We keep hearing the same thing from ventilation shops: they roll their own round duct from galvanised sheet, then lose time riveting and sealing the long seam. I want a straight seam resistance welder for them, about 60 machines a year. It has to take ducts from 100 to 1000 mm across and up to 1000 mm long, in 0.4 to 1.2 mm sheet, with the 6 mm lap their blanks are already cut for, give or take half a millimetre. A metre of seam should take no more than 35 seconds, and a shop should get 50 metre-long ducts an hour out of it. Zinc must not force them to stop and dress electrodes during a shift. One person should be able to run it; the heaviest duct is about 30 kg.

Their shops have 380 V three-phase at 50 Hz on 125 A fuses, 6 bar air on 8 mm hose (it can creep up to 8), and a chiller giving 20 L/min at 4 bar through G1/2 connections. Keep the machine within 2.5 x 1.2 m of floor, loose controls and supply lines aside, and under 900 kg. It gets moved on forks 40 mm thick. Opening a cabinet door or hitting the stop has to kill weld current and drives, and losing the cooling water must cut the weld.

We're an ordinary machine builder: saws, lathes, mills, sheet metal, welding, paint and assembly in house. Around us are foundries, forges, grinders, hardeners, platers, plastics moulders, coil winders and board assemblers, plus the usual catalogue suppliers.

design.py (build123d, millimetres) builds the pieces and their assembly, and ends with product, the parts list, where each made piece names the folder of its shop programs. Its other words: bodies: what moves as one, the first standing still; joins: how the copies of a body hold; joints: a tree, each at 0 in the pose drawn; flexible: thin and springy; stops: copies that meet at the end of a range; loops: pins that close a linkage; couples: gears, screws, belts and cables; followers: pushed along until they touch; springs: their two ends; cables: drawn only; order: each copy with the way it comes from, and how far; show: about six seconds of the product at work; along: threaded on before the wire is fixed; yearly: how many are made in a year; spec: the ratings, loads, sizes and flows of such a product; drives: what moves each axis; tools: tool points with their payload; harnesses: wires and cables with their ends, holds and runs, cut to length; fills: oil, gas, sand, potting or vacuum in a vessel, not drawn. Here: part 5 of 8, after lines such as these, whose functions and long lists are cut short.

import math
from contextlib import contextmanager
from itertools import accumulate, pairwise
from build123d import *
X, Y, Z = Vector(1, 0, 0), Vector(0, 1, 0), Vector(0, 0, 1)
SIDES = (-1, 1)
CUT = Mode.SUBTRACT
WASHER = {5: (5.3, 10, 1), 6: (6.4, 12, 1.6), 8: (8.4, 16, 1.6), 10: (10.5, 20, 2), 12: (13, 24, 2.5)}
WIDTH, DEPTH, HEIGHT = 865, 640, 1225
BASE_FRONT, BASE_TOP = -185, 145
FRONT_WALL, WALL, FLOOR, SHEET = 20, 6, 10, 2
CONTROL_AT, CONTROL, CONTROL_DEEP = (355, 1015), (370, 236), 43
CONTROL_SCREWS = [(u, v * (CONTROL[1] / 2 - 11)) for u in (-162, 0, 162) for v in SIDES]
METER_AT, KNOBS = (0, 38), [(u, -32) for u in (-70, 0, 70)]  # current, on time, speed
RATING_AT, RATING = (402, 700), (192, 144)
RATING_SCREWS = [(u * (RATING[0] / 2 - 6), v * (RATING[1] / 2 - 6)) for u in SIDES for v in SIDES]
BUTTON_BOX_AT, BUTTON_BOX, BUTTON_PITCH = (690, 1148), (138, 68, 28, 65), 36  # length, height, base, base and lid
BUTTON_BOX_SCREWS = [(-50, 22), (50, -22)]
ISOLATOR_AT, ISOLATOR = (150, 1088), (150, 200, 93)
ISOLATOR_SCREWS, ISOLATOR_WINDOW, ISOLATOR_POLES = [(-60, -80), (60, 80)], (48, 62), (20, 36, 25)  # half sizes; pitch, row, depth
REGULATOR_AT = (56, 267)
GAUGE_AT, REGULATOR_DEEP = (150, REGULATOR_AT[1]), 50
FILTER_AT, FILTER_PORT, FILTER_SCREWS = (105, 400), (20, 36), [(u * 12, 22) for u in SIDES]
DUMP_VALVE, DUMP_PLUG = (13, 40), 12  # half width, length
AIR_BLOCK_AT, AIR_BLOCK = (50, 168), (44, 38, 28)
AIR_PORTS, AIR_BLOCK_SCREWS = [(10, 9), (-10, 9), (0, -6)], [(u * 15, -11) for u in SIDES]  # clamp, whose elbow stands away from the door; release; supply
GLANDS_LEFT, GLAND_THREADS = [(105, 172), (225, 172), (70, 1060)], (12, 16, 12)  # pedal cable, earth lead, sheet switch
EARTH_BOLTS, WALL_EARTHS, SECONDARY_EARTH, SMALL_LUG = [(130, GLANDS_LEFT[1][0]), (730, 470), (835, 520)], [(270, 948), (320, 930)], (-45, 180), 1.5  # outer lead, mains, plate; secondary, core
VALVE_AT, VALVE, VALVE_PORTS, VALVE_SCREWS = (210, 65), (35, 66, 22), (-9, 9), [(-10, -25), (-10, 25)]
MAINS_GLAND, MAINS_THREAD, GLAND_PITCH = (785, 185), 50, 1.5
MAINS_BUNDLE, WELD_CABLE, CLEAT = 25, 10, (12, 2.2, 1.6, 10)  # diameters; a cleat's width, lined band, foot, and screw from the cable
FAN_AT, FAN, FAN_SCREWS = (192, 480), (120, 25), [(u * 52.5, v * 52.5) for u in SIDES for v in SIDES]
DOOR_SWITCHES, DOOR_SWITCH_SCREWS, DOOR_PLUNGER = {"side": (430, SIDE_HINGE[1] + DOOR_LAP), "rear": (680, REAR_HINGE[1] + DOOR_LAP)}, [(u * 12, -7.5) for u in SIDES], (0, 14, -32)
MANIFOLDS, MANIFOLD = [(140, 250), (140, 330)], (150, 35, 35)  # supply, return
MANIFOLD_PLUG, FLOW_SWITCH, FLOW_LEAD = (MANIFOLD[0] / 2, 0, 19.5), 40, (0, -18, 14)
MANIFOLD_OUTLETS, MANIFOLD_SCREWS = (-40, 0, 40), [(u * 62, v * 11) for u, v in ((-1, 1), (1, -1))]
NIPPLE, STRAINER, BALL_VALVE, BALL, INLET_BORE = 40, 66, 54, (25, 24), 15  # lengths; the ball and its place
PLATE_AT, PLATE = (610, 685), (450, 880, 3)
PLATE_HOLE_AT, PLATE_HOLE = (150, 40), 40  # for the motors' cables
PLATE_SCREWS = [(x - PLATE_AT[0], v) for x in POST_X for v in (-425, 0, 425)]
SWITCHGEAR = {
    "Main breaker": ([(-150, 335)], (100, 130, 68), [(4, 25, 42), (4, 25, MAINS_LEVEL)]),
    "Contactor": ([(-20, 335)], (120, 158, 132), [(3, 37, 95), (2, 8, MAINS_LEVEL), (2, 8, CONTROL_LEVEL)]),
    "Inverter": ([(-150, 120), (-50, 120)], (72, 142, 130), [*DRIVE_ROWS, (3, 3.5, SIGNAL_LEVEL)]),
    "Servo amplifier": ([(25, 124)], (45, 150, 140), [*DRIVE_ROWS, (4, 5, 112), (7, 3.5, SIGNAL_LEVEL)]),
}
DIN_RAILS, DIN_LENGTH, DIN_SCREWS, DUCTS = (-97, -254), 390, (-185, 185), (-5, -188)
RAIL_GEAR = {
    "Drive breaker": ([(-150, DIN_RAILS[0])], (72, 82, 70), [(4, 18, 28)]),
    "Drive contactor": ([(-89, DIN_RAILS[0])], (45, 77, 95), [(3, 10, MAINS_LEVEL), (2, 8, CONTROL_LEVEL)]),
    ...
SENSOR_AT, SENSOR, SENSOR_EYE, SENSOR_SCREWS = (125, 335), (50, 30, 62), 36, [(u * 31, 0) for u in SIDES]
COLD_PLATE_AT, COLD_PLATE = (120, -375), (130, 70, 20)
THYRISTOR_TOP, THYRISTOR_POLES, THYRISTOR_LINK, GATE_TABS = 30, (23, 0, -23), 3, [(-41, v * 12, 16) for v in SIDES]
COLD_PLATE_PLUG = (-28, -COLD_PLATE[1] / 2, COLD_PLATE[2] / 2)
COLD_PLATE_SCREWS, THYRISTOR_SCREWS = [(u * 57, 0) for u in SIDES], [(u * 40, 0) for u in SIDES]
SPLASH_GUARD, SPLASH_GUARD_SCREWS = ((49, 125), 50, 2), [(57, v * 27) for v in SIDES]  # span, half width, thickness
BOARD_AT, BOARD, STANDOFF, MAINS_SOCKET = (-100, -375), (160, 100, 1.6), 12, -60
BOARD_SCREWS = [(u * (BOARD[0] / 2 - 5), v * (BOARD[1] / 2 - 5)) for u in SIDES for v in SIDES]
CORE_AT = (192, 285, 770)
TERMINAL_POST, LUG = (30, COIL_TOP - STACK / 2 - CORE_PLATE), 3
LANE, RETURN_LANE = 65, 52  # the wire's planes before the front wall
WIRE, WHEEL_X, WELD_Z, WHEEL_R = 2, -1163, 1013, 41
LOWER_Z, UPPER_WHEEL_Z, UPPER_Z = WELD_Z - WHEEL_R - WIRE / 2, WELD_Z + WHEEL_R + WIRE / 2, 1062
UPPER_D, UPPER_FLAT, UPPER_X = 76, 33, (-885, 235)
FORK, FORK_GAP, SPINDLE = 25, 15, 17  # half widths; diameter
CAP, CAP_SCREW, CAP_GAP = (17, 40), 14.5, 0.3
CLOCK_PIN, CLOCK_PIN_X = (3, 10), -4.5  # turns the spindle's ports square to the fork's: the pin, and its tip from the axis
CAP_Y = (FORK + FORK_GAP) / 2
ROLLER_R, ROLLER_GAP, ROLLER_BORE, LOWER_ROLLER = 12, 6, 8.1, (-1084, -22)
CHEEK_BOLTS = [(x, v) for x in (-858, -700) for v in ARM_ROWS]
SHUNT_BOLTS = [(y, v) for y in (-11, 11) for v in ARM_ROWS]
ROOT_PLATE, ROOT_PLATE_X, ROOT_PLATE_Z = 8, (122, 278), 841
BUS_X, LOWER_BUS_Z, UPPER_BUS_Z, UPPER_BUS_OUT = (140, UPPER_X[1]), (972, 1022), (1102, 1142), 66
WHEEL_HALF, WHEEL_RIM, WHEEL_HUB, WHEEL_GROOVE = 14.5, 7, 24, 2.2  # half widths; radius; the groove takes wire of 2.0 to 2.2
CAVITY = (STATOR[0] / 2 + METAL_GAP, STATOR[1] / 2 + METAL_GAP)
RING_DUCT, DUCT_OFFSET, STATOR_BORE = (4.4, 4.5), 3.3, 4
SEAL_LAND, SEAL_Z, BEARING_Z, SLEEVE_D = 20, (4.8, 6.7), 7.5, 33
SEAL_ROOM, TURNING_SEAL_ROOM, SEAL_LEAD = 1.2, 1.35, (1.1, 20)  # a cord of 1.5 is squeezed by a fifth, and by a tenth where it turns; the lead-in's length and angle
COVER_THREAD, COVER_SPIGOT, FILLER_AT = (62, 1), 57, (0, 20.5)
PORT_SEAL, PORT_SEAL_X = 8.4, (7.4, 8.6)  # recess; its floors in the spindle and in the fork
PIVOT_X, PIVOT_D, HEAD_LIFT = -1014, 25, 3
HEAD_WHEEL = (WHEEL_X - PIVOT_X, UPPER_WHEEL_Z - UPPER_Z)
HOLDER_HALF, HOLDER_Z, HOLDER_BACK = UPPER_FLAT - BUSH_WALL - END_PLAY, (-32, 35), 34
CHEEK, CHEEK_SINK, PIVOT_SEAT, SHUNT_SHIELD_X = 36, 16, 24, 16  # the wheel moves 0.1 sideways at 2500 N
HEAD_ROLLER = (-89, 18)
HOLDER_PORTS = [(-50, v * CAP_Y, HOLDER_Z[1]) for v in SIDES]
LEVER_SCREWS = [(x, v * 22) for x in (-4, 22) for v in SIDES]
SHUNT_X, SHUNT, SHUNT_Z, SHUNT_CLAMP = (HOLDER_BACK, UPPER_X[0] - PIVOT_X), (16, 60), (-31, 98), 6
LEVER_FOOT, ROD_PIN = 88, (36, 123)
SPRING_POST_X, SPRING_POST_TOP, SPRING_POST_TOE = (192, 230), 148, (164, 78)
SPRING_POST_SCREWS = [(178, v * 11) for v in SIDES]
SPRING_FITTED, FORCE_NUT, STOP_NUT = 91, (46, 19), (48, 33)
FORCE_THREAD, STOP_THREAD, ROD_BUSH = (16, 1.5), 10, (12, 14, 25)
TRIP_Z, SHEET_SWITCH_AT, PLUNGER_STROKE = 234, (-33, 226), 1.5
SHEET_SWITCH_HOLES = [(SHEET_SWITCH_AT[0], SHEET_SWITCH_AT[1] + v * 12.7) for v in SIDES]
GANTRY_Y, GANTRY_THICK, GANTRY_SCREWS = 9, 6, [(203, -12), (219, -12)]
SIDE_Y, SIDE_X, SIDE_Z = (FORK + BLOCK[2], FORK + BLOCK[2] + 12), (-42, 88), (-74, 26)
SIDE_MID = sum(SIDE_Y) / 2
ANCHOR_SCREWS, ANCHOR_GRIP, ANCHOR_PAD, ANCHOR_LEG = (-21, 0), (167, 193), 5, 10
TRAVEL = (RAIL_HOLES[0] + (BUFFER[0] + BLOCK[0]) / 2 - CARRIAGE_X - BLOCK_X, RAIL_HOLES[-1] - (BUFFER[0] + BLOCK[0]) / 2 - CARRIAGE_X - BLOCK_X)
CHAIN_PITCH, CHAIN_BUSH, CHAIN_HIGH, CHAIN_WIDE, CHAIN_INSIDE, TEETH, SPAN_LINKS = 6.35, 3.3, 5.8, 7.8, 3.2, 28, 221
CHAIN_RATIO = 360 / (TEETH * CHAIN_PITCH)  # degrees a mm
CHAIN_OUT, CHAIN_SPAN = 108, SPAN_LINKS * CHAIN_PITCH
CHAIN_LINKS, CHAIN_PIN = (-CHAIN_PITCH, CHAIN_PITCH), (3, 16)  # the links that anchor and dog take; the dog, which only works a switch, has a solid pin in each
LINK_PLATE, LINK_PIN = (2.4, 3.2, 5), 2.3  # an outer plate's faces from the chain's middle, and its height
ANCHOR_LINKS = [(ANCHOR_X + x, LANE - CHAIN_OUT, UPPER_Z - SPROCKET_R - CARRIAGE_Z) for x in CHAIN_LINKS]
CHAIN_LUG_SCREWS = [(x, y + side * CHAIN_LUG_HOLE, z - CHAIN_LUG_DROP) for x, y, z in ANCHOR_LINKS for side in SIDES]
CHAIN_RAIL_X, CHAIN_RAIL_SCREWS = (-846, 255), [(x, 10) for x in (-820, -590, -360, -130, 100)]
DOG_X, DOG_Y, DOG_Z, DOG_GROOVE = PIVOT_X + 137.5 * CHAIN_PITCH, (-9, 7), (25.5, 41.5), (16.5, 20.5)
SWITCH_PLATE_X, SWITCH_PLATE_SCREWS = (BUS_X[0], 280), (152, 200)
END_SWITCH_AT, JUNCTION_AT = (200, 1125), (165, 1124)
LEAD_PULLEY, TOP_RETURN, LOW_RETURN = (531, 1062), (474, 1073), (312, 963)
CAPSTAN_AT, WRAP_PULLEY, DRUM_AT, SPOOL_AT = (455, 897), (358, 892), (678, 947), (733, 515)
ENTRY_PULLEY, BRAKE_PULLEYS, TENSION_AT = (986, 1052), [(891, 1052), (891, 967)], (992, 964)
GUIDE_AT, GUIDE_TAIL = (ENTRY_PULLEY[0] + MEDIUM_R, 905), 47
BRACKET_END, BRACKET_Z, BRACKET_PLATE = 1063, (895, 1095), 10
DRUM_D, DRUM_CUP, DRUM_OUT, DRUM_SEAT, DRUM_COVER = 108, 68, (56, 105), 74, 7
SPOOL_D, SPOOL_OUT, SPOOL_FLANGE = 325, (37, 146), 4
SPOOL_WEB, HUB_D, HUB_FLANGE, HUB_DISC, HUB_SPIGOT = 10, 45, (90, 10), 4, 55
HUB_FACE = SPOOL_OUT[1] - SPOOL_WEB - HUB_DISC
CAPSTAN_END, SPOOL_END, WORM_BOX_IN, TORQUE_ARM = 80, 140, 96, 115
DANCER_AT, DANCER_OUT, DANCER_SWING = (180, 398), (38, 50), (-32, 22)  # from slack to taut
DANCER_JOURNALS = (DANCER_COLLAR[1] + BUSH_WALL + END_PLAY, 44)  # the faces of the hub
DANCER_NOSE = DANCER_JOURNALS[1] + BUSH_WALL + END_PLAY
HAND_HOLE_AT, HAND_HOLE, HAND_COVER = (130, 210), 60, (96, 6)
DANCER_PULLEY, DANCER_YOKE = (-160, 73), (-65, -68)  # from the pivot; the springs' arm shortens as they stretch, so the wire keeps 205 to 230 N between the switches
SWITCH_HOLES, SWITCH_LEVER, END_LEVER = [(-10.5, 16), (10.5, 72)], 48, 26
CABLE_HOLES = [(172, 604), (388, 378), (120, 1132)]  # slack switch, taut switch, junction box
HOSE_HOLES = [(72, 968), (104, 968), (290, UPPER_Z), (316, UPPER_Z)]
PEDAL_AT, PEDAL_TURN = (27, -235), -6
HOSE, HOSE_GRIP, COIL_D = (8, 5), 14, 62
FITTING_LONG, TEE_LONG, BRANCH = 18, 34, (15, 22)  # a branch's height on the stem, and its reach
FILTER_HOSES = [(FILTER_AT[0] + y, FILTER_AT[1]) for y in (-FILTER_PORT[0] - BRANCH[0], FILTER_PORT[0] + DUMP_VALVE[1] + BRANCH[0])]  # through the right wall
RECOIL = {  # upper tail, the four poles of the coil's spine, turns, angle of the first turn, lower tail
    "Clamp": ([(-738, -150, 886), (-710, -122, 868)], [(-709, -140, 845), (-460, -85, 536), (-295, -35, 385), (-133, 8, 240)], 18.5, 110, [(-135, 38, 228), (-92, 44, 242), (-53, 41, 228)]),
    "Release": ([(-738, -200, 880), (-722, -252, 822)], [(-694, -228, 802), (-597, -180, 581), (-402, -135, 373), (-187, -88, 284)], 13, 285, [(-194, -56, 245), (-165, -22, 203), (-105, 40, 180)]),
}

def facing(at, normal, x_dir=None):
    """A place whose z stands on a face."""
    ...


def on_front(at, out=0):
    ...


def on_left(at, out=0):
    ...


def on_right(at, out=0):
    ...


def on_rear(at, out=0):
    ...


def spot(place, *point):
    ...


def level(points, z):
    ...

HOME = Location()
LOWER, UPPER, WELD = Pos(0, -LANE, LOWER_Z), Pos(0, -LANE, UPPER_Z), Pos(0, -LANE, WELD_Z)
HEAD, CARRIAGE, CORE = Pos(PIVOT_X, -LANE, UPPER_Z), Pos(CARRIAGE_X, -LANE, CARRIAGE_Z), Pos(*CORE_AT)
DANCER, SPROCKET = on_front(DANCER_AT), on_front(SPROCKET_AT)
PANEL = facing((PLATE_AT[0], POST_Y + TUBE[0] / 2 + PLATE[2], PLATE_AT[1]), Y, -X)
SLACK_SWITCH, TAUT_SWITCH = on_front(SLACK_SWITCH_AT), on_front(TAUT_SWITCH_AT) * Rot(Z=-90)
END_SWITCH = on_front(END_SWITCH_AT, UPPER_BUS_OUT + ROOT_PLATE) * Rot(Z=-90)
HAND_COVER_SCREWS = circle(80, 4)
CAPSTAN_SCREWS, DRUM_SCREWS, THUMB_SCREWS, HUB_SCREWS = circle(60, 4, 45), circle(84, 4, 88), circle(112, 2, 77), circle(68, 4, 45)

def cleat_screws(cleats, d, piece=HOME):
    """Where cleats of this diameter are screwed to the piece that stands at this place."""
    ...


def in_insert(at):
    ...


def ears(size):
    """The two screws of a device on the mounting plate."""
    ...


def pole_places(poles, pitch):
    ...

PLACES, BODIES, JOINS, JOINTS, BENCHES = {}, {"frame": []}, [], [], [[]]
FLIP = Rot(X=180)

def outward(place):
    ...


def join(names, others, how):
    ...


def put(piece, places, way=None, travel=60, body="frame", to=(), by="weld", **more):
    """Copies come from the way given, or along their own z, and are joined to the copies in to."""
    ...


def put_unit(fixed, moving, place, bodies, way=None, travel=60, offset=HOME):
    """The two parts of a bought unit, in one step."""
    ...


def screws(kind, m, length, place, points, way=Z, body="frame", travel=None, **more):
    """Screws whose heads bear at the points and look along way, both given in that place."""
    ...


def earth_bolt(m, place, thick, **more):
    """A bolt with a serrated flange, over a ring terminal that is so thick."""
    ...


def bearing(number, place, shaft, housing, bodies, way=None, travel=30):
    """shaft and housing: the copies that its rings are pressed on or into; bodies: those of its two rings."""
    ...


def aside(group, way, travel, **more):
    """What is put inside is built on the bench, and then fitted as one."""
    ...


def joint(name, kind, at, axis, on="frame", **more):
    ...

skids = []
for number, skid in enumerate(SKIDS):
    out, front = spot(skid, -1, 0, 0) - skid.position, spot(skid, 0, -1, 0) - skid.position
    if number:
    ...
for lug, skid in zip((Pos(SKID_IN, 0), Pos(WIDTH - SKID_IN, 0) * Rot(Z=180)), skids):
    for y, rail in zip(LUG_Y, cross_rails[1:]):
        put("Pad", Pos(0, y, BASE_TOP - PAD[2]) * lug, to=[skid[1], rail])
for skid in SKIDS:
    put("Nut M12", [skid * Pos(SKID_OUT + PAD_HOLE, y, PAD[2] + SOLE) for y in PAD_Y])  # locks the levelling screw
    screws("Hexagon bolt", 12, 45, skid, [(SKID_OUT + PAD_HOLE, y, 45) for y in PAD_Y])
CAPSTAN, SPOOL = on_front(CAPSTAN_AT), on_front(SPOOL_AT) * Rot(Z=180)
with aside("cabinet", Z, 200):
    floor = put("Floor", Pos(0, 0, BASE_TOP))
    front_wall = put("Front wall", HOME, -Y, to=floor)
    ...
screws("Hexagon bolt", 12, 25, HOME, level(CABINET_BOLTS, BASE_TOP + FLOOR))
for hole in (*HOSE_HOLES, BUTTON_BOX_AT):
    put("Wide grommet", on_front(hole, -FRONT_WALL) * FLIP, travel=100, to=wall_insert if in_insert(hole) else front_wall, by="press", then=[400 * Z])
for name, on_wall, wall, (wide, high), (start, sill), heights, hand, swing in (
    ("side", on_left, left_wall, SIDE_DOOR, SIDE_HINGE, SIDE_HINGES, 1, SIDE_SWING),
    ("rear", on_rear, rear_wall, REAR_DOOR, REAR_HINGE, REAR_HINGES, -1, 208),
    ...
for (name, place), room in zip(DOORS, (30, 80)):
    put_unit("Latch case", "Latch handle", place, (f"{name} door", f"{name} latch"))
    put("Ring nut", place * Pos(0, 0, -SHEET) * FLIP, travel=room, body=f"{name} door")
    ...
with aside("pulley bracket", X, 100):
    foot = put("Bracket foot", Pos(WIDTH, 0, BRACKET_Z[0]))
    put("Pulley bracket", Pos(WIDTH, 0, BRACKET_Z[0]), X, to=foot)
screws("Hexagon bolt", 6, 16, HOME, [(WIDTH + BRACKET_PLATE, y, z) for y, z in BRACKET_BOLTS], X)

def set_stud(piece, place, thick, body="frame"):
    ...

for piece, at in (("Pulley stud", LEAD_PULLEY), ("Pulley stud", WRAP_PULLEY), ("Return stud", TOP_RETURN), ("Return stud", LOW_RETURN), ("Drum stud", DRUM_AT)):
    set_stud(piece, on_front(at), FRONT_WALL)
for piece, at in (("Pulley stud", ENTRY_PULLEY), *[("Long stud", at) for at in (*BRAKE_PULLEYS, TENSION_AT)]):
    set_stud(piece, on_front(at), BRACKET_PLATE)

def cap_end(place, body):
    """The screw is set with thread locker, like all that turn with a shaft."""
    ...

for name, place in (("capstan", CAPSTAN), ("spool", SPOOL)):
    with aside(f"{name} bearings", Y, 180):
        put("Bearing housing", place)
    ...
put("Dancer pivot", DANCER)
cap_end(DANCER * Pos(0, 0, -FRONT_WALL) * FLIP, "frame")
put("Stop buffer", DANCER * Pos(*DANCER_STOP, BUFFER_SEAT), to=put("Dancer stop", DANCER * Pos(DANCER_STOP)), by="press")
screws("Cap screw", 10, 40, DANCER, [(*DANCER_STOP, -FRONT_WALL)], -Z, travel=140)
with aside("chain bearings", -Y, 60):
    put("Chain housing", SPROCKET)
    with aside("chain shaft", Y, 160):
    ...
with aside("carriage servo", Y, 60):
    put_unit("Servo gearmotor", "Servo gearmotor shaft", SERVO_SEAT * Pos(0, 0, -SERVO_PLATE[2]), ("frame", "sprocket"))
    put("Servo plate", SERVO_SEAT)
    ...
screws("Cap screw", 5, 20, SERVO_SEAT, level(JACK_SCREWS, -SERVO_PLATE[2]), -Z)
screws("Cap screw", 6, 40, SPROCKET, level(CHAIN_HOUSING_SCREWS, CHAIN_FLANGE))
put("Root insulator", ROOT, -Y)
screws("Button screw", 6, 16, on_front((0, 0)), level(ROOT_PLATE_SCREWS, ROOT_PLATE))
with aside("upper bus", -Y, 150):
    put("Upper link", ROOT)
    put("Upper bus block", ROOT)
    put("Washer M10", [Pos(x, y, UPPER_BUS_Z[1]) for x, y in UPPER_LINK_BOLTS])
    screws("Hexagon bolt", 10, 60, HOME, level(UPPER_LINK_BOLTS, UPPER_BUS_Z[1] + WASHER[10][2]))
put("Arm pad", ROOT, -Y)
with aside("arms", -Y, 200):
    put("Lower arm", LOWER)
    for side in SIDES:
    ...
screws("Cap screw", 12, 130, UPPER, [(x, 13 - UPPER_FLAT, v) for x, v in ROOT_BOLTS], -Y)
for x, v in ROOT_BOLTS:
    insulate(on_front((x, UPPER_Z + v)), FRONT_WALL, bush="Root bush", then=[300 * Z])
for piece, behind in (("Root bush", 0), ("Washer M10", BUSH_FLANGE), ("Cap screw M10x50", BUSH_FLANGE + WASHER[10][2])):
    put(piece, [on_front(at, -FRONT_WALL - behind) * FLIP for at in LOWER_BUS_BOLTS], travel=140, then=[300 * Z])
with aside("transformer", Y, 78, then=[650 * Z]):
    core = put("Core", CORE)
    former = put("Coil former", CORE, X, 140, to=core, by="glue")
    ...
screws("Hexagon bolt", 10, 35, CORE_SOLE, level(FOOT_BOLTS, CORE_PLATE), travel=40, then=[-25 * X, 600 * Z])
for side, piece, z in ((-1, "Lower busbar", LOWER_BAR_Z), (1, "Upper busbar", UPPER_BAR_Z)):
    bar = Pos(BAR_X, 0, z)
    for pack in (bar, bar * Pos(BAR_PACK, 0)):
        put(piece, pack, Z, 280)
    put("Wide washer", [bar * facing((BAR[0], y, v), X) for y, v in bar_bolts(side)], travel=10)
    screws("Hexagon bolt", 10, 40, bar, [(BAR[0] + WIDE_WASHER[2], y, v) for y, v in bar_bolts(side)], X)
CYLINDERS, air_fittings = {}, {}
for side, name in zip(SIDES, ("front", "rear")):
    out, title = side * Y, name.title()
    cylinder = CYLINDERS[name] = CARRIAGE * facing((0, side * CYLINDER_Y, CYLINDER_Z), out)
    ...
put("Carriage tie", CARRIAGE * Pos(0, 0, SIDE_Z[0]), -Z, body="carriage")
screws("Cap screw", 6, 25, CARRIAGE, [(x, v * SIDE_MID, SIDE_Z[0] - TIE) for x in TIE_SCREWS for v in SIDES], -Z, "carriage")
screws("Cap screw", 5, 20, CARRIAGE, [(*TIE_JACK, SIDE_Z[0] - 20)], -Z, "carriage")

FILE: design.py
# Head and wheels
def fit_wheel(name, place, on, hand):
    """The wheel is built on its spindle, and goes into the fork from the left; hand turns it so that its running tightens the cover."""
    axis = place * facing((0, 0, 0), -Y)
    rotor = axis * hand
    put("Port seal", [place * facing((sum(PORT_SEAL_X) / 2, v * CAP_Y, 0), -X) for v in SIDES], body=on)
    with aside(name, -X, 100):
        spindle = put("Wheel spindle", axis, body=on)
        put("Stator ring", axis, body=on, to=spindle, by="solder")  # silver-brazed with a torch, like the plugs
        for side in SIDES:
            put("Spindle plug", axis * facing((side * DUCT_OFFSET, 0, side * FORK), side * Z), body=on, to=spindle, by="solder")
        for side, piece in ((1, "Wheel"), (-1, "Wheel cover")):
            end = rotor if side > 0 else rotor * FLIP
            with aside(f"{name} {piece.lower()}", outward(end), 50):
                half = put(piece, rotor, body=name)
                put("Wheel seal", end * Pos(0, 0, sum(SEAL_Z) / 2), body=name)
                sleeve = put("Bearing sleeve", end * Pos(0, 0, BEARING_Z), body=name, to=half, by="glue")
                if side < 0:
                    put("Cover seal", rotor * Pos(0, 0, -CAVITY[1] - SEAL_ROOM / 2), body=name)
            bearing(6903, end * Pos(0, 0, BEARING_Z), [], sleeve, (on, name))  # the standing ring is a push fit
            put("Wheel shim", end * Pos(0, 0, WHEEL_HALF), travel=20, body=on)
        screws("Set screw", 4, 6, rotor, [(*FILLER_AT, 0.5 - WHEEL_HALF)], -Z, name)
    with aside(f"{name} cap", -X, 60):
        caps = put("Pinned cap", place * Pos(0, -CAP_Y), body=on)
        put("Dowel 3x10", place * facing((CLOCK_PIN_X, -CAP_Y, 0), -X), travel=20, body=on, to=caps, by="press")
    join(caps + put("Spindle cap", place * Pos(0, CAP_Y), -X, body=on), spindle, "clamp")
    screws("Cap screw", 5, 30, place, [(-CAP[0], u * CAP_Y, v * CAP_SCREW) for u in SIDES for v in SIDES], -X, on)


def fit_roller(name, place, on, fork_copy):
    axis = place * facing((0, 0, 0), -Y)
    put("Guide roller", axis, Z if on == "head" else -Z, body=name)
    put("Dowel 8x40", axis * Pos(0, 0, -20), body=on, to=fork_copy, by="press")


fit_roller("lower roller", LOWER * Pos(LOWER_ROLLER[0], 0, LOWER_ROLLER[1]), "frame", ["Lower arm-1"])
fit_wheel("lower wheel", LOWER * Pos(WHEEL_X, 0), "frame", FLIP)
cheek = put("Head cheek", HEAD, Y)
screws("Cap screw", 10, 40, UPPER, [(x, UPPER_FLAT + CHEEK - CHEEK_SINK, v) for x, v in CHEEK_BOLTS], Y, travel=60)
PIVOT, SHUNT_MID = HEAD * facing((0, 0, 0), -Y), HEAD * Pos(sum(SHUNT_X) / 2, 0)
with aside("holder", -Y, 100):
    holder = put("Holder", HEAD, body="head")
    for side in SIDES:
        put("Pivot bush", HEAD * facing((0, side * HOLDER_HALF, 0), side * Y), body="head", to=holder, by="press")
    fit_roller("upper roller", HEAD * Pos(HEAD_ROLLER[0], 0, HEAD_ROLLER[1]), "head", holder)
    holder_fittings = put("Straight fitting", [HEAD * Pos(at) for at in HOLDER_PORTS], body="head")
pivot_pin = put("Pivot pin", PIVOT, travel=110, to=cheek, by="press")
cap_end(PIVOT * Pos(0, 0, -UPPER_FLAT - CHEEK) * FLIP, "frame")
fit_wheel("upper wheel", HEAD * Pos(HEAD_WHEEL[0], 0, HEAD_WHEEL[1]), "head", HOME)
put("Shunt", SHUNT_MID, travel=80)
for side, x, body in zip(SIDES, SHUNT_X, ("head", "frame")):
    put("Shunt clamp", HEAD * Pos(x - side * (SHUNT[0] + SHUNT_CLAMP / 2), 0), -Y, 80, body)
    screws("Hexagon bolt", 8, 35, HEAD, [(x - side * (SHUNT[0] + SHUNT_CLAMP), y, v) for y, v in SHUNT_BOLTS], -side * X, body)
shield = SHUNT_MID * Pos(SHUNT_SHIELD_X, UPPER_FLAT + CHEEK)
put("Shunt shield", shield, Y)
screws("Button screw", 4, 8, shield, [(u * 14, 2, 22) for u in SIDES], Y)


def on_rod(x):
    return HEAD * facing((x, 0, ROD_PIN[1]), X)


spring_seat = SPRING_POST_X[0] - SPRING_FITTED
with aside("spring post", Z, 60):
    put("Rod bush", on_rod(SPRING_POST_X[1] - ROD_BUSH[2] - 4), to=put("Spring post", HEAD), by="press")
screws("Cap screw", 10, 50, HEAD, level(SPRING_POST_SCREWS, SPRING_POST_TOE[1] - 12))
with aside("force spring", -X, 80):
    rod = put("Spring rod", on_rod(ROD_PIN[0]), body="spring rod")
    for k in (2, 1):
        put("Force nut", on_rod(spring_seat - k * FORCE_NUT[1]), travel=220, body="spring rod")
    put("Force spring", on_rod(spring_seat), travel=180)
put("Stop nut", on_rod(SPRING_POST_X[1]), body="spring rod")
screws("Set screw", 5, 10, on_rod(SPRING_POST_X[1] + STOP_NUT[1] / 2) * Rot(Z=45), [(STOP_THREAD / 2 + 10, 0, 0)], X, "spring rod", 30)
put("Head lever", HEAD, -X, 24, "head", then=[150 * Z])
screws("Cap screw", 8, 65, HEAD, level(LEVER_SCREWS, LEVER_FOOT), body="head")
put("Dowel 8x28", HEAD * facing((ROD_PIN[0], 14, ROD_PIN[1]), -Y), body="spring rod", to=rod, by="press")
put("Switch gantry", HEAD)
screws("Cap screw", 4, 12, HEAD, level(GANTRY_SCREWS, SPRING_POST_TOP + GANTRY_THICK))
SHEET_SWITCH, PLUNGER = HEAD * Pos(SHEET_SWITCH_AT[0], 0, SHEET_SWITCH_AT[1]), facing((9, 0, TRIP_Z - SHEET_SWITCH_AT[1]), X)
put_unit("Sheet switch", "Switch plunger", SHEET_SWITCH, ("frame", "sheet switch"), -Y, offset=PLUNGER)  # pressed in while the head is down
screws("Button screw", 4, 30, HEAD, [(x, GANTRY_Y - 17.5, z) for x, z in SHEET_SWITCH_HOLES], -Y)
put("Nut M4", [HEAD * facing((x, GANTRY_Y + GANTRY_THICK, z), Y) for x, z in SHEET_SWITCH_HOLES])
put("Nut M5", HEAD * facing((22, 0, TRIP_Z), X), travel=20, body="head")
screws("Hexagon bolt", 5, 50, HEAD, [(42, 0, TRIP_Z)], X, "head")
joint("head", "hinge", HEAD.position, Y, range=[0, HEAD_LIFT])
joint("sheet switch", "slide", (SHEET_SWITCH * PLUNGER).position, X, range=[0, PLUNGER_STROKE])
joint("spring rod", "slide", on_rod(SPRING_POST_X[0]).position, X)

# Chain
IDLER = on_front((PIVOT_X, UPPER_Z), CHAIN_OUT)
DOG = Pos(DOG_X, -CHAIN_OUT, UPPER_Z)
put("Chain rail", UPPER * Pos(0, -UPPER_FLAT), -Y)
dog = put("Chain dog", DOG, X, 410, "dog")
screws("Cap screw", 5, 20, UPPER, [(x, -UPPER_FLAT - 10, v) for x, v in CHAIN_RAIL_SCREWS], -Y)
with aside("idler", -Y, 30):
    bearing(6001, IDLER * Pos(0, 0, -4), pivot_pin, put("Idler sprocket", IDLER, body="idler"), ("frame", "idler"))
    put("Circlip", IDLER * Pos(0, 0, 4), body="idler", to=["Idler sprocket-1"], by="snap")
put("Drive sprocket", SPROCKET * Pos(0, 0, CHAIN_OUT), body="sprocket")
for place, body in ((IDLER * Pos(0, 0, 4), "frame"), (SPROCKET * Pos(0, 0, CHAIN_OUT + 6), "sprocket")):
    put("Idler washer" if body == "frame" else "Sprocket washer", place, body=body)
    screws("Button screw", 6, 12, place, [(0, 0, 2)], body=body)
put("Anchor pad", CARRIAGE * Pos(SIDE_X[1], -SIDE_MID), -Y, body="carriage")
with aside("chain anchor", -Y, 60):  # the screws are set with thread locker
    put("Chain anchor", CARRIAGE, body="carriage")
    put("Attachment link", [CARRIAGE * Pos(at) for at in ANCHOR_LINKS], body="carriage")
    screws("Cap screw", 3, 6, CARRIAGE * Pos(0, 0, LINK_PLATE[1] - LINK_PLATE[0]), CHAIN_LUG_SCREWS, body="carriage")
anchor_seats = [CARRIAGE * facing((SIDE_X[1] + ANCHOR_PAD + ANCHOR_LEG, -SIDE_MID, z), X) for z in ANCHOR_SCREWS]
for piece, seat in (("Anchor bush", 0), ("Washer M5", 2), ("Cap screw M5x30", 2 + WASHER[5][2])):
    put(piece, [place * Pos(0, 0, seat) for place in anchor_seats], travel=35, body="carriage")
put("Chain", IDLER * Pos(0, 0, -CHAIN_WIDE / 2), in_place="wound")  # laid round the sprockets, and closed by the attachment links
put("Dowel 3x16", [DOG * Pos(x, 0, DOG_Z[0]) for x in CHAIN_LINKS], body="dog", to=dog, by="press")
joint("sprocket", "hinge", spot(SPROCKET, 0, 0, CHAIN_OUT), -Y, range=[end * CHAIN_RATIO for end in TRAVEL])
joint("idler", "hinge", IDLER.position, -Y)
joint("dog", "slide", spot(DOG, 0, DOG_Y[0], sum(DOG_GROOVE) / 2), -X)


# Wire system
def fit_pulley(name, piece, place, on="frame", turn=HOME):
    with aside(name, -Y, 60):
        sheave = put(piece, place * turn, body=name)
        bearing(6201, place * turn * Pos(0, 0, -5), [], sheave, (on, name))
    put("Thin nut M12", place * Pos(0, 0, 5), body=on)


def fit_brake_spring(place):
    put("Brake spring", place)
    put("Lock nut M12", place * Pos(0, 0, 14))


fit_pulley("top return", "Small pulley", on_front(TOP_RETURN, RETURN_LANE))
fit_pulley("low return", "Small pulley", on_front(LOW_RETURN, RETURN_LANE))
fit_pulley("lead pulley", "Small pulley", on_front(LEAD_PULLEY, LANE))
fit_pulley("wrap pulley", "Wrap pulley", on_front(WRAP_PULLEY, LANE))
fit_pulley("entry pulley", "Medium pulley", on_front(ENTRY_PULLEY, LANE))
for name, at in zip(("upper brake", "lower brake"), BRAKE_PULLEYS):
    fit_pulley(name, "Medium pulley", on_front(at, LANE), turn=FLIP)  # its shoulder takes the brake's thrust
    with aside(f"{name} pad", -Y, 50):
        put("Brake felt", on_front(at, LANE + 6.5), Y, to=put("Brake washer", on_front(at, LANE + 12.5)), by="glue")
    fit_brake_spring(on_front(at, LANE + 15.5))
put("Tension disc", on_front(TENSION_AT, LANE - WIRE / 2) * FLIP, -Y)
put("Tension disc", on_front(TENSION_AT, LANE + WIRE / 2))
fit_brake_spring(on_front(TENSION_AT, LANE + WIRE / 2 + 4))
put("Guide post", on_front(GUIDE_AT))
screws("Cap screw", 6, 25, on_front(GUIDE_AT), [(0, 0, -BRACKET_PLATE)], -Z)
put("Guide tube", Pos(GUIDE_AT[0], -LANE, GUIDE_AT[1]), -Z)
screws("Cap screw", 6, 16, on_front(GUIDE_AT), [(0, 0, LANE + 20)])

DRUM = on_front(DRUM_AT)
with aside("lay drum", -Y, 70):
    drum = put("Lay drum", DRUM, body="lay drum")
    bearing(6201, DRUM * Pos(0, 0, LANE - 5), [], drum, ("frame", "lay drum"), Y)
    put("Drum spacer", DRUM)
    bearing(6201, DRUM * Pos(0, 0, DRUM_SEAT), [], drum, ("frame", "lay drum"), travel=50)
put("Thin nut M12", DRUM * Pos(0, 0, DRUM_SEAT + 10))
put("Drum cover", DRUM * Pos(0, 0, DRUM_OUT[1]), body="lay drum")
screws("Cap screw", 5, 16, DRUM, level(DRUM_SCREWS, DRUM_OUT[1] + DRUM_COVER), body="lay drum")

with aside("capstan", -Y, 70):
    put("Capstan hub", CAPSTAN, body="capstan")
    put("Capstan ring", CAPSTAN, Y, body="capstan")
    screws("Cap screw", 5, 16, CAPSTAN, level(CAPSTAN_SCREWS, CAPSTAN_END), body="capstan")
cap_end(CAPSTAN * Pos(0, 0, CAPSTAN_END), "capstan")
with aside("spool", -Y, 140):
    barrel = put("Spool core", SPOOL, body="spool")
    put("Spool web", SPOOL * Pos(0, 0, SPOOL_OUT[1]), Y, 130, "spool", barrel)
    put("Spool back", SPOOL * Pos(0, 0, SPOOL_OUT[0] - SPOOL_FLANGE), Y, body="spool", to=barrel)
    put("Spool insulator", SPOOL * Pos(0, 0, HUB_FACE), Y, 130, "spool")
    put("Spool hub", SPOOL, Y, 130, "spool")
    for piece, seat in (("Spool bush", 0), ("Washer M6", 2), ("Cap screw M6x25", 2 + WASHER[6][2])):
        put(piece, [SPOOL * Pos(u, v, HUB_FACE - HUB_FLANGE[1] - seat) * FLIP for u, v in HUB_SCREWS], travel=130, body="spool")
cap_end(SPOOL * Pos(0, 0, SPOOL_END), "spool")
put("Spool front", SPOOL * Pos(0, 0, SPOOL_OUT[1]), body="spool")
put("Thumb screw", [SPOOL * Pos(u, v, SPOOL_OUT[1] + SPOOL_FLANGE) for u, v in THUMB_SCREWS], body="spool")


# Dancer and switches
def fit_switch(name, place, lean, sense, lever="Limit switch lever", swing=30):
    """lean: the lever's setting from the case's line; sense: 1 if it is pushed anticlockwise."""
    put_unit("Limit switch", lever, place, ("frame", name), offset=Rot(Z=lean))
    screws("Button screw", 4, 30, place, level(SWITCH_HOLES, 22))
    joint(name, "hinge", spot(place, 0, 0, 27), -sense * Y, range=[0, swing])


fit_switch("slack switch", SLACK_SWITCH, 10, -1)
fit_switch("taut switch", TAUT_SWITCH, -32, 1, "End switch lever", 50)
SWITCH_PLATE = on_front((0, END_SWITCH_AT[1]), UPPER_BUS_OUT)
put("Switch plate", SWITCH_PLATE)
screws("Countersunk screw", 5, 16, SWITCH_PLATE, [(x, 0, ROOT_PLATE) for x in SWITCH_PLATE_SCREWS])
fit_switch("end switch", END_SWITCH, 125, 1, "End switch lever")
put("Junction box", on_front(JUNCTION_AT, UPPER_BUS_OUT + ROOT_PLATE))
screws("Button screw", 4, 30, on_front(JUNCTION_AT, UPPER_BUS_OUT + ROOT_PLATE), [(0, 0, 20)])

LEVER, thick = DANCER * Pos(0, 0, DANCER_OUT[0]), DANCER_OUT[1] - DANCER_OUT[0]
with aside("dancer", -Y, 60):
    lever = put("Dancer lever", LEVER, body="dancer")
    lever += put("Striker", LEVER, Y, body="dancer", to=lever)
    hub = put("Dancer hub", DANCER, Y, body="dancer", to=lever)
    for out, turn in zip(DANCER_JOURNALS, (FLIP, HOME)):
        put("Dancer bush", DANCER * Pos(0, 0, out) * turn, body="dancer", to=hub, by="press")
    set_stud("Dancer stud", LEVER * Pos(*DANCER_PULLEY, thick), thick, "dancer")
put("End washer", DANCER * Pos(0, 0, DANCER_NOSE))
screws("Hexagon bolt", 8, 16, DANCER, [(0, 0, DANCER_NOSE + 3)])
fit_pulley("dancer pulley", "Dancer pulley", DANCER * Pos(*DANCER_PULLEY, LANE), "dancer")
joint("dancer", "hinge", LEVER.position, Y, range=list(DANCER_SWING), holds_by="load")  # the slack switch starts the spool, the taut switch stops it

# Water and air
manifold_fittings = {}
for name, at in zip(("supply", "return"), MANIFOLDS):
    place = facing((at[0], DEPTH - WALL, at[1]), -Y)
    with aside(f"{name} manifold", -Y, 20, then=[300 * X, 1000 * Z]):
        put("Water manifold", place)
        outlets = [place * Pos(u, 0, MANIFOLD[2]) for u in MANIFOLD_OUTLETS]
        if name == "supply":
            manifold_fittings[name] = put("Straight fitting", outlets)
        else:
            put("Flow switch", outlets)
            manifold_fittings[name] = put("Elbow fitting", [outlet * Pos(0, 0, FLOW_SWITCH) * Rot(Z=180) for outlet in outlets])
        put("Pipe plug", place * facing(MANIFOLD_PLUG, X))
    screws("Button screw", 6, 16, place, level(MANIFOLD_SCREWS, -WALL), -Z)
put("Water nipple", on_rear(MANIFOLDS[0], -WALL))
put("Water strainer", on_rear(MANIFOLDS[0], NIPPLE - WALL))
WATER_VALVE = on_rear(MANIFOLDS[0], NIPPLE + STRAINER - WALL)
water_valve = put_unit("Water valve", "Valve ball", WATER_VALVE, ("frame", "water valve"), offset=Pos(0, 0, BALL[1]))
joint("water valve", "hinge", spot(WATER_VALVE, 0, 0, BALL[1]), -Z, range=[0, 90], holds_by=water_valve)
AIR = on_left(AIR_BLOCK_AT)
with aside("air block", -X, 60):
    put("Air block", AIR)
    wall_fittings = put("Elbow fitting", AIR * Pos(*AIR_PORTS[0], AIR_BLOCK[2]) * Rot(Z=180))
    wall_fittings += put("Straight fitting", [AIR * Pos(u, v, AIR_BLOCK[2]) for u, v in AIR_PORTS[1:]])
    inner_fittings = put("Straight fitting", [AIR * Pos(u, v) * FLIP for u, v in AIR_PORTS])
screws("Cap screw", 5, 25, AIR, level(AIR_BLOCK_SCREWS, AIR_BLOCK[2] - 8.5))
REGULATOR, AIR_VALVE = on_right(REGULATOR_AT, -WALL), Pos(*VALVE_AT, BASE_TOP + FLOOR)
with aside("regulator", -X, 100, then=[220 * Y, 1000 * Z]):
    put("Air regulator", REGULATOR)
    regulator_fittings = [put("Straight fitting", REGULATOR * facing((0, side * 24, -25), side * Y))[0] for side in SIDES]
    gauge_fittings = put("Straight fitting", REGULATOR * Pos(0, 0, -REGULATOR_DEEP) * FLIP)
with aside("gauge", -X, 100, then=[130 * Y, 1000 * Z]):
    put("Air gauge", on_right(GAUGE_AT, -WALL))
    gauge_fittings += put("Straight fitting", on_right(GAUGE_AT, -WALL - REGULATOR_DEEP) * FLIP)
FROM_ABOVE = [(280, 200, 0), 1000 * Z]
with aside("jaw valve", Z, 60, then=FROM_ABOVE):
    put("Jaw valve", AIR_VALVE)
    valve_fittings = put("Straight fitting", [AIR_VALVE * facing((-VALVE[0] / 2, y, VALVE[2] / 2), -X) for y in VALVE_PORTS])
    valve_inlet = put("Straight fitting", AIR_VALVE * facing((VALVE[0] / 2, 0, VALVE[2] / 2), X))
screws("Button screw", 4, 30, AIR_VALVE, level(VALVE_SCREWS, VALVE[2]), travel=60, then=FROM_ABOVE)
put("Hose grommet", [on_right(at) for at in FILTER_HOSES], to=right_wall, by="press")
FILTER = on_right(FILTER_AT)
FILTER_OUTLET, DUMP = (FILTER * facing((side * FILTER_PORT[0], 0, FILTER_PORT[1]), side * X, side * Y) for side in SIDES)
with aside("air filter", X, 60):
    put("Air filter", FILTER)
    dump_valve = put_unit("Dump valve", "Dump knob", DUMP, ("frame", "dump valve"), offset=Pos(0, 0, DUMP_VALVE[1] / 2))
    filter_fittings = [put("Elbow fitting", place)[0] for place in (FILTER_OUTLET, DUMP * Pos(0, 0, DUMP_VALVE[1]))]
screws("Button screw", 4, 8, FILTER, level(FILTER_SCREWS, 3), travel=80)
joint("dump valve", "hinge", spot(DUMP, 0, 0, DUMP_VALVE[1] / 2), X, range=[0, 90], holds_by=dump_valve)
EARTH_PLACES = [Pos(x, y, BASE_TOP + FLOOR) for x, y in EARTH_BOLTS]
earth_bolts = earth_bolt(8, EARTH_PLACES[0], SMALL_LUG, then=[(360, 40, 0), 1000 * Z])
for place, thick in zip(EARTH_PLACES[1:], (LUG, SMALL_LUG)):
    earth_bolts += earth_bolt(8, place, thick, then=[-100 * X, 1100 * Z])
put("Regulator nut", [on_right(REGULATOR_AT), on_right(GAUGE_AT)], travel=100)
glands = [put(f"Gland M{thread}", on_left(at, -WALL) * FLIP, travel=10)[0] for at, thread in zip(GLANDS_LEFT, GLAND_THREADS)]
mains_gland = put(f"Gland M{MAINS_THREAD}", on_rear(MAINS_GLAND))

# Electrics
for hole in CABLE_HOLES:
    put("Wall grommet", on_front(hole, -FRONT_WALL) * FLIP, travel=22, to=wall_insert if in_insert(hole) else front_wall, by="press", then=[(0, 0, 560 - hole[1]) if hole[1] < 700 else Z, 260 * Y, (490 - hole[0], 0, 0), 700 * Z])
for bolts, at in zip((secondary_earth, core_earth), WALL_EARTHS):
    bolts += earth_bolt(6, on_front(at, -FRONT_WALL) * FLIP, SMALL_LUG, then=[18 * Y, 400 * Z])
FAN_PLACE, OVER_PLATE = on_rear(FAN_AT, -WALL) * FLIP, [300 * X, 1000 * Z]
put("Fan", FAN_PLACE, travel=20, then=OVER_PLATE)
screws("Button screw", 4, 30, FAN_PLACE, level(FAN_SCREWS, FAN[1]), then=OVER_PLATE)
for (name, at), on_wall, way in zip(DOOR_SWITCHES.items(), (on_left, on_rear), ((450, -120, 0), -Y)):
    put("Door switch", on_wall(at, -WALL), -outward(on_wall(at)), 30, then=[way, 1100 * Z])
    screws("Button screw", 4, 8, on_wall(at, -WALL), level(DOOR_SWITCH_SCREWS, -3), -Z, travel=45, then=[way, 1100 * Z])

with aside("mounting plate", Z, 1000):
    plate = put("Mounting plate", PANEL)
    put("Grommet", PANEL * Pos(PLATE_HOLE_AT))
    board = PANEL * Pos(*BOARD_AT, STANDOFF - PLATE[2])
    put("Standoff", [board * Pos(u, v, -STANDOFF) for u, v in BOARD_SCREWS], -Y, to=plate, by="press")
    put("Weld board", board)
    screws("Button screw", 3, 6, board, level(BOARD_SCREWS, BOARD[2]))
    for piece, (places, size, _) in SWITCHGEAR.items():
        put(piece, [PANEL * Pos(at) for at in places], travel=150)
        screws("Button screw", 4, 8, PANEL, [(x + u, y + v, 4) for x, y in places for u, v in ears(size)])
    din_rails = put("DIN rail", [PANEL * Pos(0, v) for v in DIN_RAILS])
    screws("Button screw", 4, 8, PANEL, [(u, v, 1) for u in DIN_SCREWS for v in DIN_RAILS])
    ducts = put("Wire duct", [PANEL * Pos(0, v) for v in DUCTS])
    screws("Button screw", 4, 8, PANEL, [(u, v, 1.5) for u in DIN_SCREWS for v in DUCTS])
    for piece, (places, *_) in RAIL_GEAR.items():
        put(piece, [PANEL * Pos(at) for at in places], to=[din_rails[DIN_RAILS.index(places[0][1])]], by="snap")
    cold = PANEL * Pos(COLD_PLATE_AT)
    put("Cold plate", cold)
    screws("Cap screw", 5, 25, cold, level(COLD_PLATE_SCREWS, COLD_PLATE[2]))
    put("Pipe plug", cold * facing(COLD_PLATE_PLUG, -Y))
    cold_fittings = put("Straight fitting", [cold * facing((COLD_PLATE[0] / 2, v * 14, COLD_PLATE[2] / 2), X) for v in SIDES])
    module = cold * Pos(0, 0, COLD_PLATE[2])
    put("Thyristor module", module)
    screws("Cap screw", 5, 16, module, level(THYRISTOR_SCREWS, 6))
    put("Splash guard", module)
    screws("Button screw", 4, 8, module, level(SPLASH_GUARD_SCREWS, SPLASH_GUARD[2]))
    put("Thyristor link", module * Pos(0, 0, THYRISTOR_TOP))
    stacks = zip(THYRISTOR_POLES, (LUG, THYRISTOR_LINK + LUG, THYRISTOR_LINK), (12, 16, 12))
    thyristor_bolts = [screws("Hexagon bolt", 6, long, module, [(u, 0, THYRISTOR_TOP + under)])[0] for u, under, long in stacks]
    put("Current transformer", PANEL * Pos(SENSOR_AT))
    screws("Button screw", 4, 8, PANEL * Pos(SENSOR_AT), level(SENSOR_SCREWS, 4))
screws("Button screw", 6, 12, PANEL, level(PLATE_SCREWS, 0))

SWITCH = on_right(ISOLATOR_AT)
put_unit("Isolator", "Isolator handle", SWITCH, ("frame", "isolator"), offset=Pos(0, 0, ISOLATOR[2]))
screws("Button screw", 6, 16, SWITCH, level(ISOLATOR_SCREWS, -WALL), -Z)
joint("isolator", "hinge", spot(SWITCH, 0, 0, ISOLATOR[2]), X, range=[0, 90], holds_by=["Isolator-1", "Isolator handle-1"])

BUTTONS = on_front(BUTTON_BOX_AT)
put("Button base", BUTTONS)
screws("Cap screw", 4, 10, BUTTONS, level(BUTTON_BOX_SCREWS, 3))

CONTROLS = on_left(CONTROL_AT, CONTROL_DEEP)
with aside("control panel", -X, 100):
    panel = put("Control panel", CONTROLS)
    put("Current meter", CONTROLS * Pos(*METER_AT, SHEET), travel=80, to=panel, by="press")  # its own two screw clamps hold it in the cutout
    put("Setting knob", [CONTROLS * Pos(u, v, SHEET) for u, v in KNOBS])
    put("Ring nut", [CONTROLS * Pos(u, v) * FLIP for u, v in KNOBS])
screws("Button screw", 4, 8, CONTROLS, level(CONTROL_SCREWS, SHEET))

put("Hand cover", on_front(HAND_HOLE_AT))
screws("Button screw", 5, 12, on_front(HAND_HOLE_AT), level(HAND_COVER_SCREWS, HAND_COVER[1]))
put("Rating plate", on_front(RATING_AT))
screws("Button screw", 3, 6, on_front(RATING_AT), level(RATING_SCREWS, 1))
PEDAL = Pos(*PEDAL_AT, BASE_TOP) * Rot(Z=PEDAL_TURN)
pedal, _ = put_unit("Pedal case", "Treadle", PEDAL, ("frame", "pedal"), -Y, 200)
join([pedal], [skids[0][1], cross_rails[0]], "rests")
joint("pedal", "hinge", spot(PEDAL, 0, 108, 38), spot(PEDAL, 1, 0, 0) - PEDAL.position, range=[0, 8], holds_by=["Pedal case-1", "Treadle-1"])  # its own spring lifts it

# ---- Hoses and cables
# Supplies and loads:
#   380 V, three phases, N and PE (5 x 35): rear gland, isolator, main breaker 125 A.
#   380 V, two phases, 105 A at 50% duty, 74 A without end (35 mm2): contactor, current transformer, thyristor module, primary coils.
#   Secondary, 5.9 V, 6.7 kA, earthed at one point: busbars, bus blocks, arms, shunt, wheels.
#   380 V, 10 A, from the drive breaker, which is tapped in 16 mm2 outside the ducts (1.5 mm2): through the drive contactor to two inverters,
#   capstan and spool motors (250 W each; 4 x 0.75 screened), the weld board's zero crossing and, at 220 V, servo amplifier and carriage
#   servo (200 W; 4 x 0.75 and 4 x 0.25 screened). At 220 V before that contactor: control supply; weld contactor's coil (300 VA to close).
#   24 V, 2.5 A, from the control supply (0.5 mm2), 1.4 A drawn: start button, pedal, and sheet, end, slack, taut, air, thermal and three flow
#   switches to the controller's inputs; jaw valve, weld board and drives from its outputs; fan. Stop button and both door switches lie in series
#   in the loop of the safety relay, which drops both contactors and the drives' enables; the second button resets it through their mirror contacts.
#   The three flow switches and the thermal switch lie in series with the coil of the cooling relay, whose contact is in the weld contactor's coil
#   circuit: any of them takes the transformer off the mains, even past a shorted thyristor. The controller feeds this chain, and opens it too.
#   The weld runs only while servo, capstan and spool drives answer. The servo's place comes over the bus and limits both ends of the travel;
#   once the wheels have the lap, its torque is limited, and the wire sets the pace. On the return, the limit is 75 N at a blocked carriage.
#   5 V, from the weld board (8 x 0.25 screened): the three knobs, with the meter's supply and signal.
#   Earth: three bolts in the floor, for the mains cable, the plate's earth terminals (16 mm2), and the outer lead; a bond to each door, and from the front wall to the
#   transformer's frame and to its secondary.
HARNESSES, HOLDERS = [], []


def place_of(copy):
    piece, number = copy.rsplit("-", 1)
    return PLACES[piece][int(number) - 1]


def end_on(copy, by, point, way, **more):
    """A line's end; point and way are in the piece's coordinates."""
    place = place_of(copy) * facing(point, way)
    return {"on": copy, "by": by, "at": place.position, "out": outward(place), **more}


def mouth(fitting, branch=False):
    if branch or fitting.startswith("Elbow"):
        return end_on(fitting, "fitting", (0, -BRANCH[1], BRANCH[0]), -Y)
    return end_on(fitting, "fitting", (0, 0, TEE_LONG if fitting.startswith("Tee") else FITTING_LONG), Z)


def line(name, start, end, long, points, **cable):
    """One hose or cable between two ends; all are fitted before the lid."""
    HARNESSES.append({"name": name, "after": "Pedal case-1", "ends": {"a": start, "b": end}, "runs": [["a", long, *points, "b"]], "cables": [{"from": "a", "to": "b", **cable}]})


def hose(name, colour, start, end, long, points=()):
    start, end = (mouth(e) if isinstance(e, str) else e for e in (start, end))
    line(name, start, end, long, points, kind=f"{colour} PU hose 8x5", d=HOSE[0])


def arcs_through(points, first_way, last_way):
    """A smooth line, of two tangent arcs from each point to the next."""
    ways = [first_way, *[((b - a).normalized() + (c - b).normalized()).normalized() for a, b, c in zip(points, points[1:], points[2:])], last_way]
    for a, b, u, v in zip(points, points[1:], ways, ways[1:]):
        lean, square = (b - a).dot(u + v), (b - a).dot(b - a)
        reach = square / (lean + math.sqrt(lean**2 + 2 * square * (1 - u.dot(v))))
        middle = (a + b + (u - v) * reach) / 2
        TangentArc(a, middle, tangent=u)
        TangentArc(middle, b, tangent=b - v * reach - middle)


def make_recoil_hose(name):
    """Set as a helix, and drawn out between carriage and cabinet like a spring; zero as the cabinet's."""
    upper_tail, poles, turns, angle, lower_tail = RECOIL[name]
    (start, way_out), (end, way_in) = ((e["at"], e["out"]) for e in recoil_ends[name])

    def spine(t):
        return sum((Vector(pole) * (math.comb(3, i) * t**i * (1 - t) ** (3 - i)) for i, pole in enumerate(poles)), Vector())

    helix = []
    for k in range(round(6 * turns) + 1):
        t = k / 6 / turns
        along = (spine(t + 0.001) - spine(t)).normalized()
        helix.append(spot(facing(spine(t), along, Z.cross(along)) * Rot(Z=angle + 60 * k), COIL_D / 2, 0, 0))
    with BuildPart() as p:
        with BuildLine():
            Line(start - way_out * HOSE_GRIP, start)
            arcs_through([start, *map(Vector, upper_tail), *helix, *map(Vector, lower_tail), end], way_out, -way_in)
            Line(end, end - way_in * HOSE_GRIP)
        with BuildSketch(Plane(start - way_out * HOSE_GRIP, z_dir=way_out)):
            Circle(HOSE[0] / 2)
            Circle(HOSE[1] / 2, mode=CUT)
        sweep()
    return p.part


def through(hole):
    """The way through a hole of the front wall, from outside."""
    return [on_front(hole, out).position for out in (0, -FRONT_WALL - 10)]


def tie(copy, point, normal, along, bundle, travel=10, then=()):
    """A cable tie on a mount that is stuck to a face; bundle is its diameter."""
    mount = put("Tie mount", facing(point, normal, along), travel=travel, to=[copy], by="glue", then=then)
    HOLDERS.extend(mount)
    return {"tie": mount[0], "at": Vector(point) + normal * (5.2 + bundle / 2), "along": along}


def cleat(place, d, travel=40, then=()):
    """A screwed cleat round a cable or bundle of this diameter."""
    clip = put(f"Cable cleat {d}", place, travel=travel, then=then)
    HOLDERS.extend(screws("Button screw", 5, 8, place * Pos(0, 0, CLEAT[2]), cleat_screws([HOME], d), travel=travel, then=then))
    return {"by": clip[0], "at": spot(place, 0, 0, d / 2 + CLEAT[1]), "along": spot(place, 1, 0, 0) - place.position}


# Air, 6 to 8 bar: bulkhead block, dump valve, filter, regulator and gauge, 5/2 valve, two recoil hoses to the front cylinder, links to the rear one
hose("Air supply", "white", wall_fittings[2], {"by": "open", "at": (-96, -40, 6), "out": Z}, 218, [(-80, 34, 136), (-88, -10, 70)])
hose("Filter feed", "white", inner_fittings[2], filter_fittings[1], 1030, [(90, 40, 160), (165, 32, 190), (300, 36, 190), (470, 95, 162), (640, 150, 200), (770, 180, 380), on_right(FILTER_HOSES[1], -WALL - 5).position])
hose("Regulator feed", "white", filter_fittings[0], regulator_fittings[1], 130, [on_right(FILTER_HOSES[0], -WALL - 5).position])
hose("Gauge feed", "white", *gauge_fittings, 170)
hose("Valve feed", "white", regulator_fittings[0], valve_inlet[0], 640, [(800, 60, 172), (520, 62, 162)])
LINKS = [(340, [(-688, -150, 905), (-686, -70, 845), (-715, 5, 850)]), (450, [(-660, -182, 918), (-610, -140, 880), (-630, -80, 853), (-700, 20, 858)])]
recoil_ends = {}
for k, name in enumerate(RECOIL):
    tee = air_fittings["front"][k]
    recoil_ends[name] = (mouth(tee, branch=True), mouth(wall_fittings[k]))
    hose(f"{name} feed", "orange", valve_fittings[k], inner_fittings[k], 162)
    put(f"{name} hose", HOME, to=wall_fittings[k : k + 1], by="press", in_place="threaded")  # its ends are pushed into collets, whose teeth hold them
    hose(f"{name} link", "red", tee, air_fittings["rear"][k], *LINKS[k])

# Water, 4 bar, through ball valve and strainer into three branches, each with its flow switch: lower wheel and upper wheel, 4.5 L/min each; thyristors and secondary, 6.5
for k, (name, down, turn, lengths) in enumerate((("supply", 545, 500, (1465, 1490)), ("return", 575, 548, (1295, 1310)))):
    low, high, side, z = HOSE_HOLES[1 - k], HOSE_HOLES[3 - k], SIDES[k], MANIFOLDS[k][1] + 60 + 40 * k
    hose(f"Lower arm {name}", "blue", lower_fittings[k], manifold_fittings[name][0], lengths[0], [*through(low), (low[0], 400, 975), (120, down - 15, 950), (138, down, 820), (138, down, 620), (100, turn, z)])
    hose(f"Upper arm {name}", "blue", upper_fittings[k], manifold_fittings[name][2], lengths[1], [*through(high), (high[0], 400, 1010), (270, down - 15, 955), (244, down, 830), (244, down, 620), (180, turn, z)])
    arch = [(-1055, 20, 1180), (-1024, 22, 1238), (-935, 24, 1280), (-810, 30, 1245), (-760, 31, 1180)]
    hose(f"Head {name}", "blue", holder_fittings[k], arm_fittings[k], 515, [(x, side * y - LANE, z) for x, y, z in arch])
hose("Thyristor supply", "blue", manifold_fittings["supply"][1], cold_fittings[0], 385, [(150, 490, 250), (240, 443, 280)])
hose("Secondary supply", "blue", cold_fittings[1], secondary_fittings[0], 560, [(300, 420, 335), (205, 215, 440)])
hose("Secondary link", "blue", *secondary_fittings[1:3], 255, [(CORE_AT[0], CORE_AT[1], 525)])
hose("Secondary return", "blue", secondary_fittings[3], manifold_fittings["return"][1], 320)

# Signals, 24 V
LEAD, FERRULE, ABOVE, BELOW = 5, 4, 1, -1
CORE_COLOURS = ("brown", "blue", "black", "white", "grey", "pink", "green", "yellow")


def cores(nets, first=None):
    """Core by core from pin 1; first names other pins at the cable's start."""
    return [[net, str(start), str(pin), colour, 0.2] for pin, (net, start, colour) in enumerate(zip(nets, first or range(1, 9), CORE_COLOURS), 1)]


def screwed(copy, point, way, pitch=2):
    """A cable's entry into a case with screw terminals; it is connected after threading."""
    return end_on(copy, "screw", point, way, pitch=pitch, fitted_in_place=True)


def terminals(copy, row, side, poles=None):
    """Ferrules in a row of a device's terminals: in all its poles, or in those given, which count from 0."""
    _, size, rows = (SWITCHGEAR | RAIL_GEAR)[copy.rsplit("-", 1)[0]]
    count, pitch, z = rows[row]
    points = [Vector(pole_places(count, pitch)[k], side * size[1] / 2, z) for k in poles or range(count)]
    pins = {str(pin): spot(place_of(copy), *point) for pin, point in enumerate(points, 1)}
    return end_on(copy, "ferrule", (points[0] + points[-1]) / 2, side * Y, row=-X, pins=pins, fitted_in_place=True)


def chained(nets, size, amps):
    """Wires that lead each net from end to end, in the order given; nets lists them by pin for each end."""
    pins = {}
    for end, names in nets.items():
        for pin, net in enumerate(names, 1):
            pins.setdefault(net, []).append(f"{end}.{pin}")
    return [[net, a, b, size(net), amps] for net, chain in pins.items() for a, b in zip(chain, chain[1:])]


def harness(name, ends, runs, holds=(), **content):
    """Laid as soon as its tie mounts and cleats are there."""
    HARNESSES.append({"name": name, "after": HOLDERS[-1], "ends": ends, "holds": dict(holds), "runs": runs, **content})


switch_entries = [screwed(f"Limit switch-{n}", (0, 88, 12), Y) for n in (1, 2, 3)]
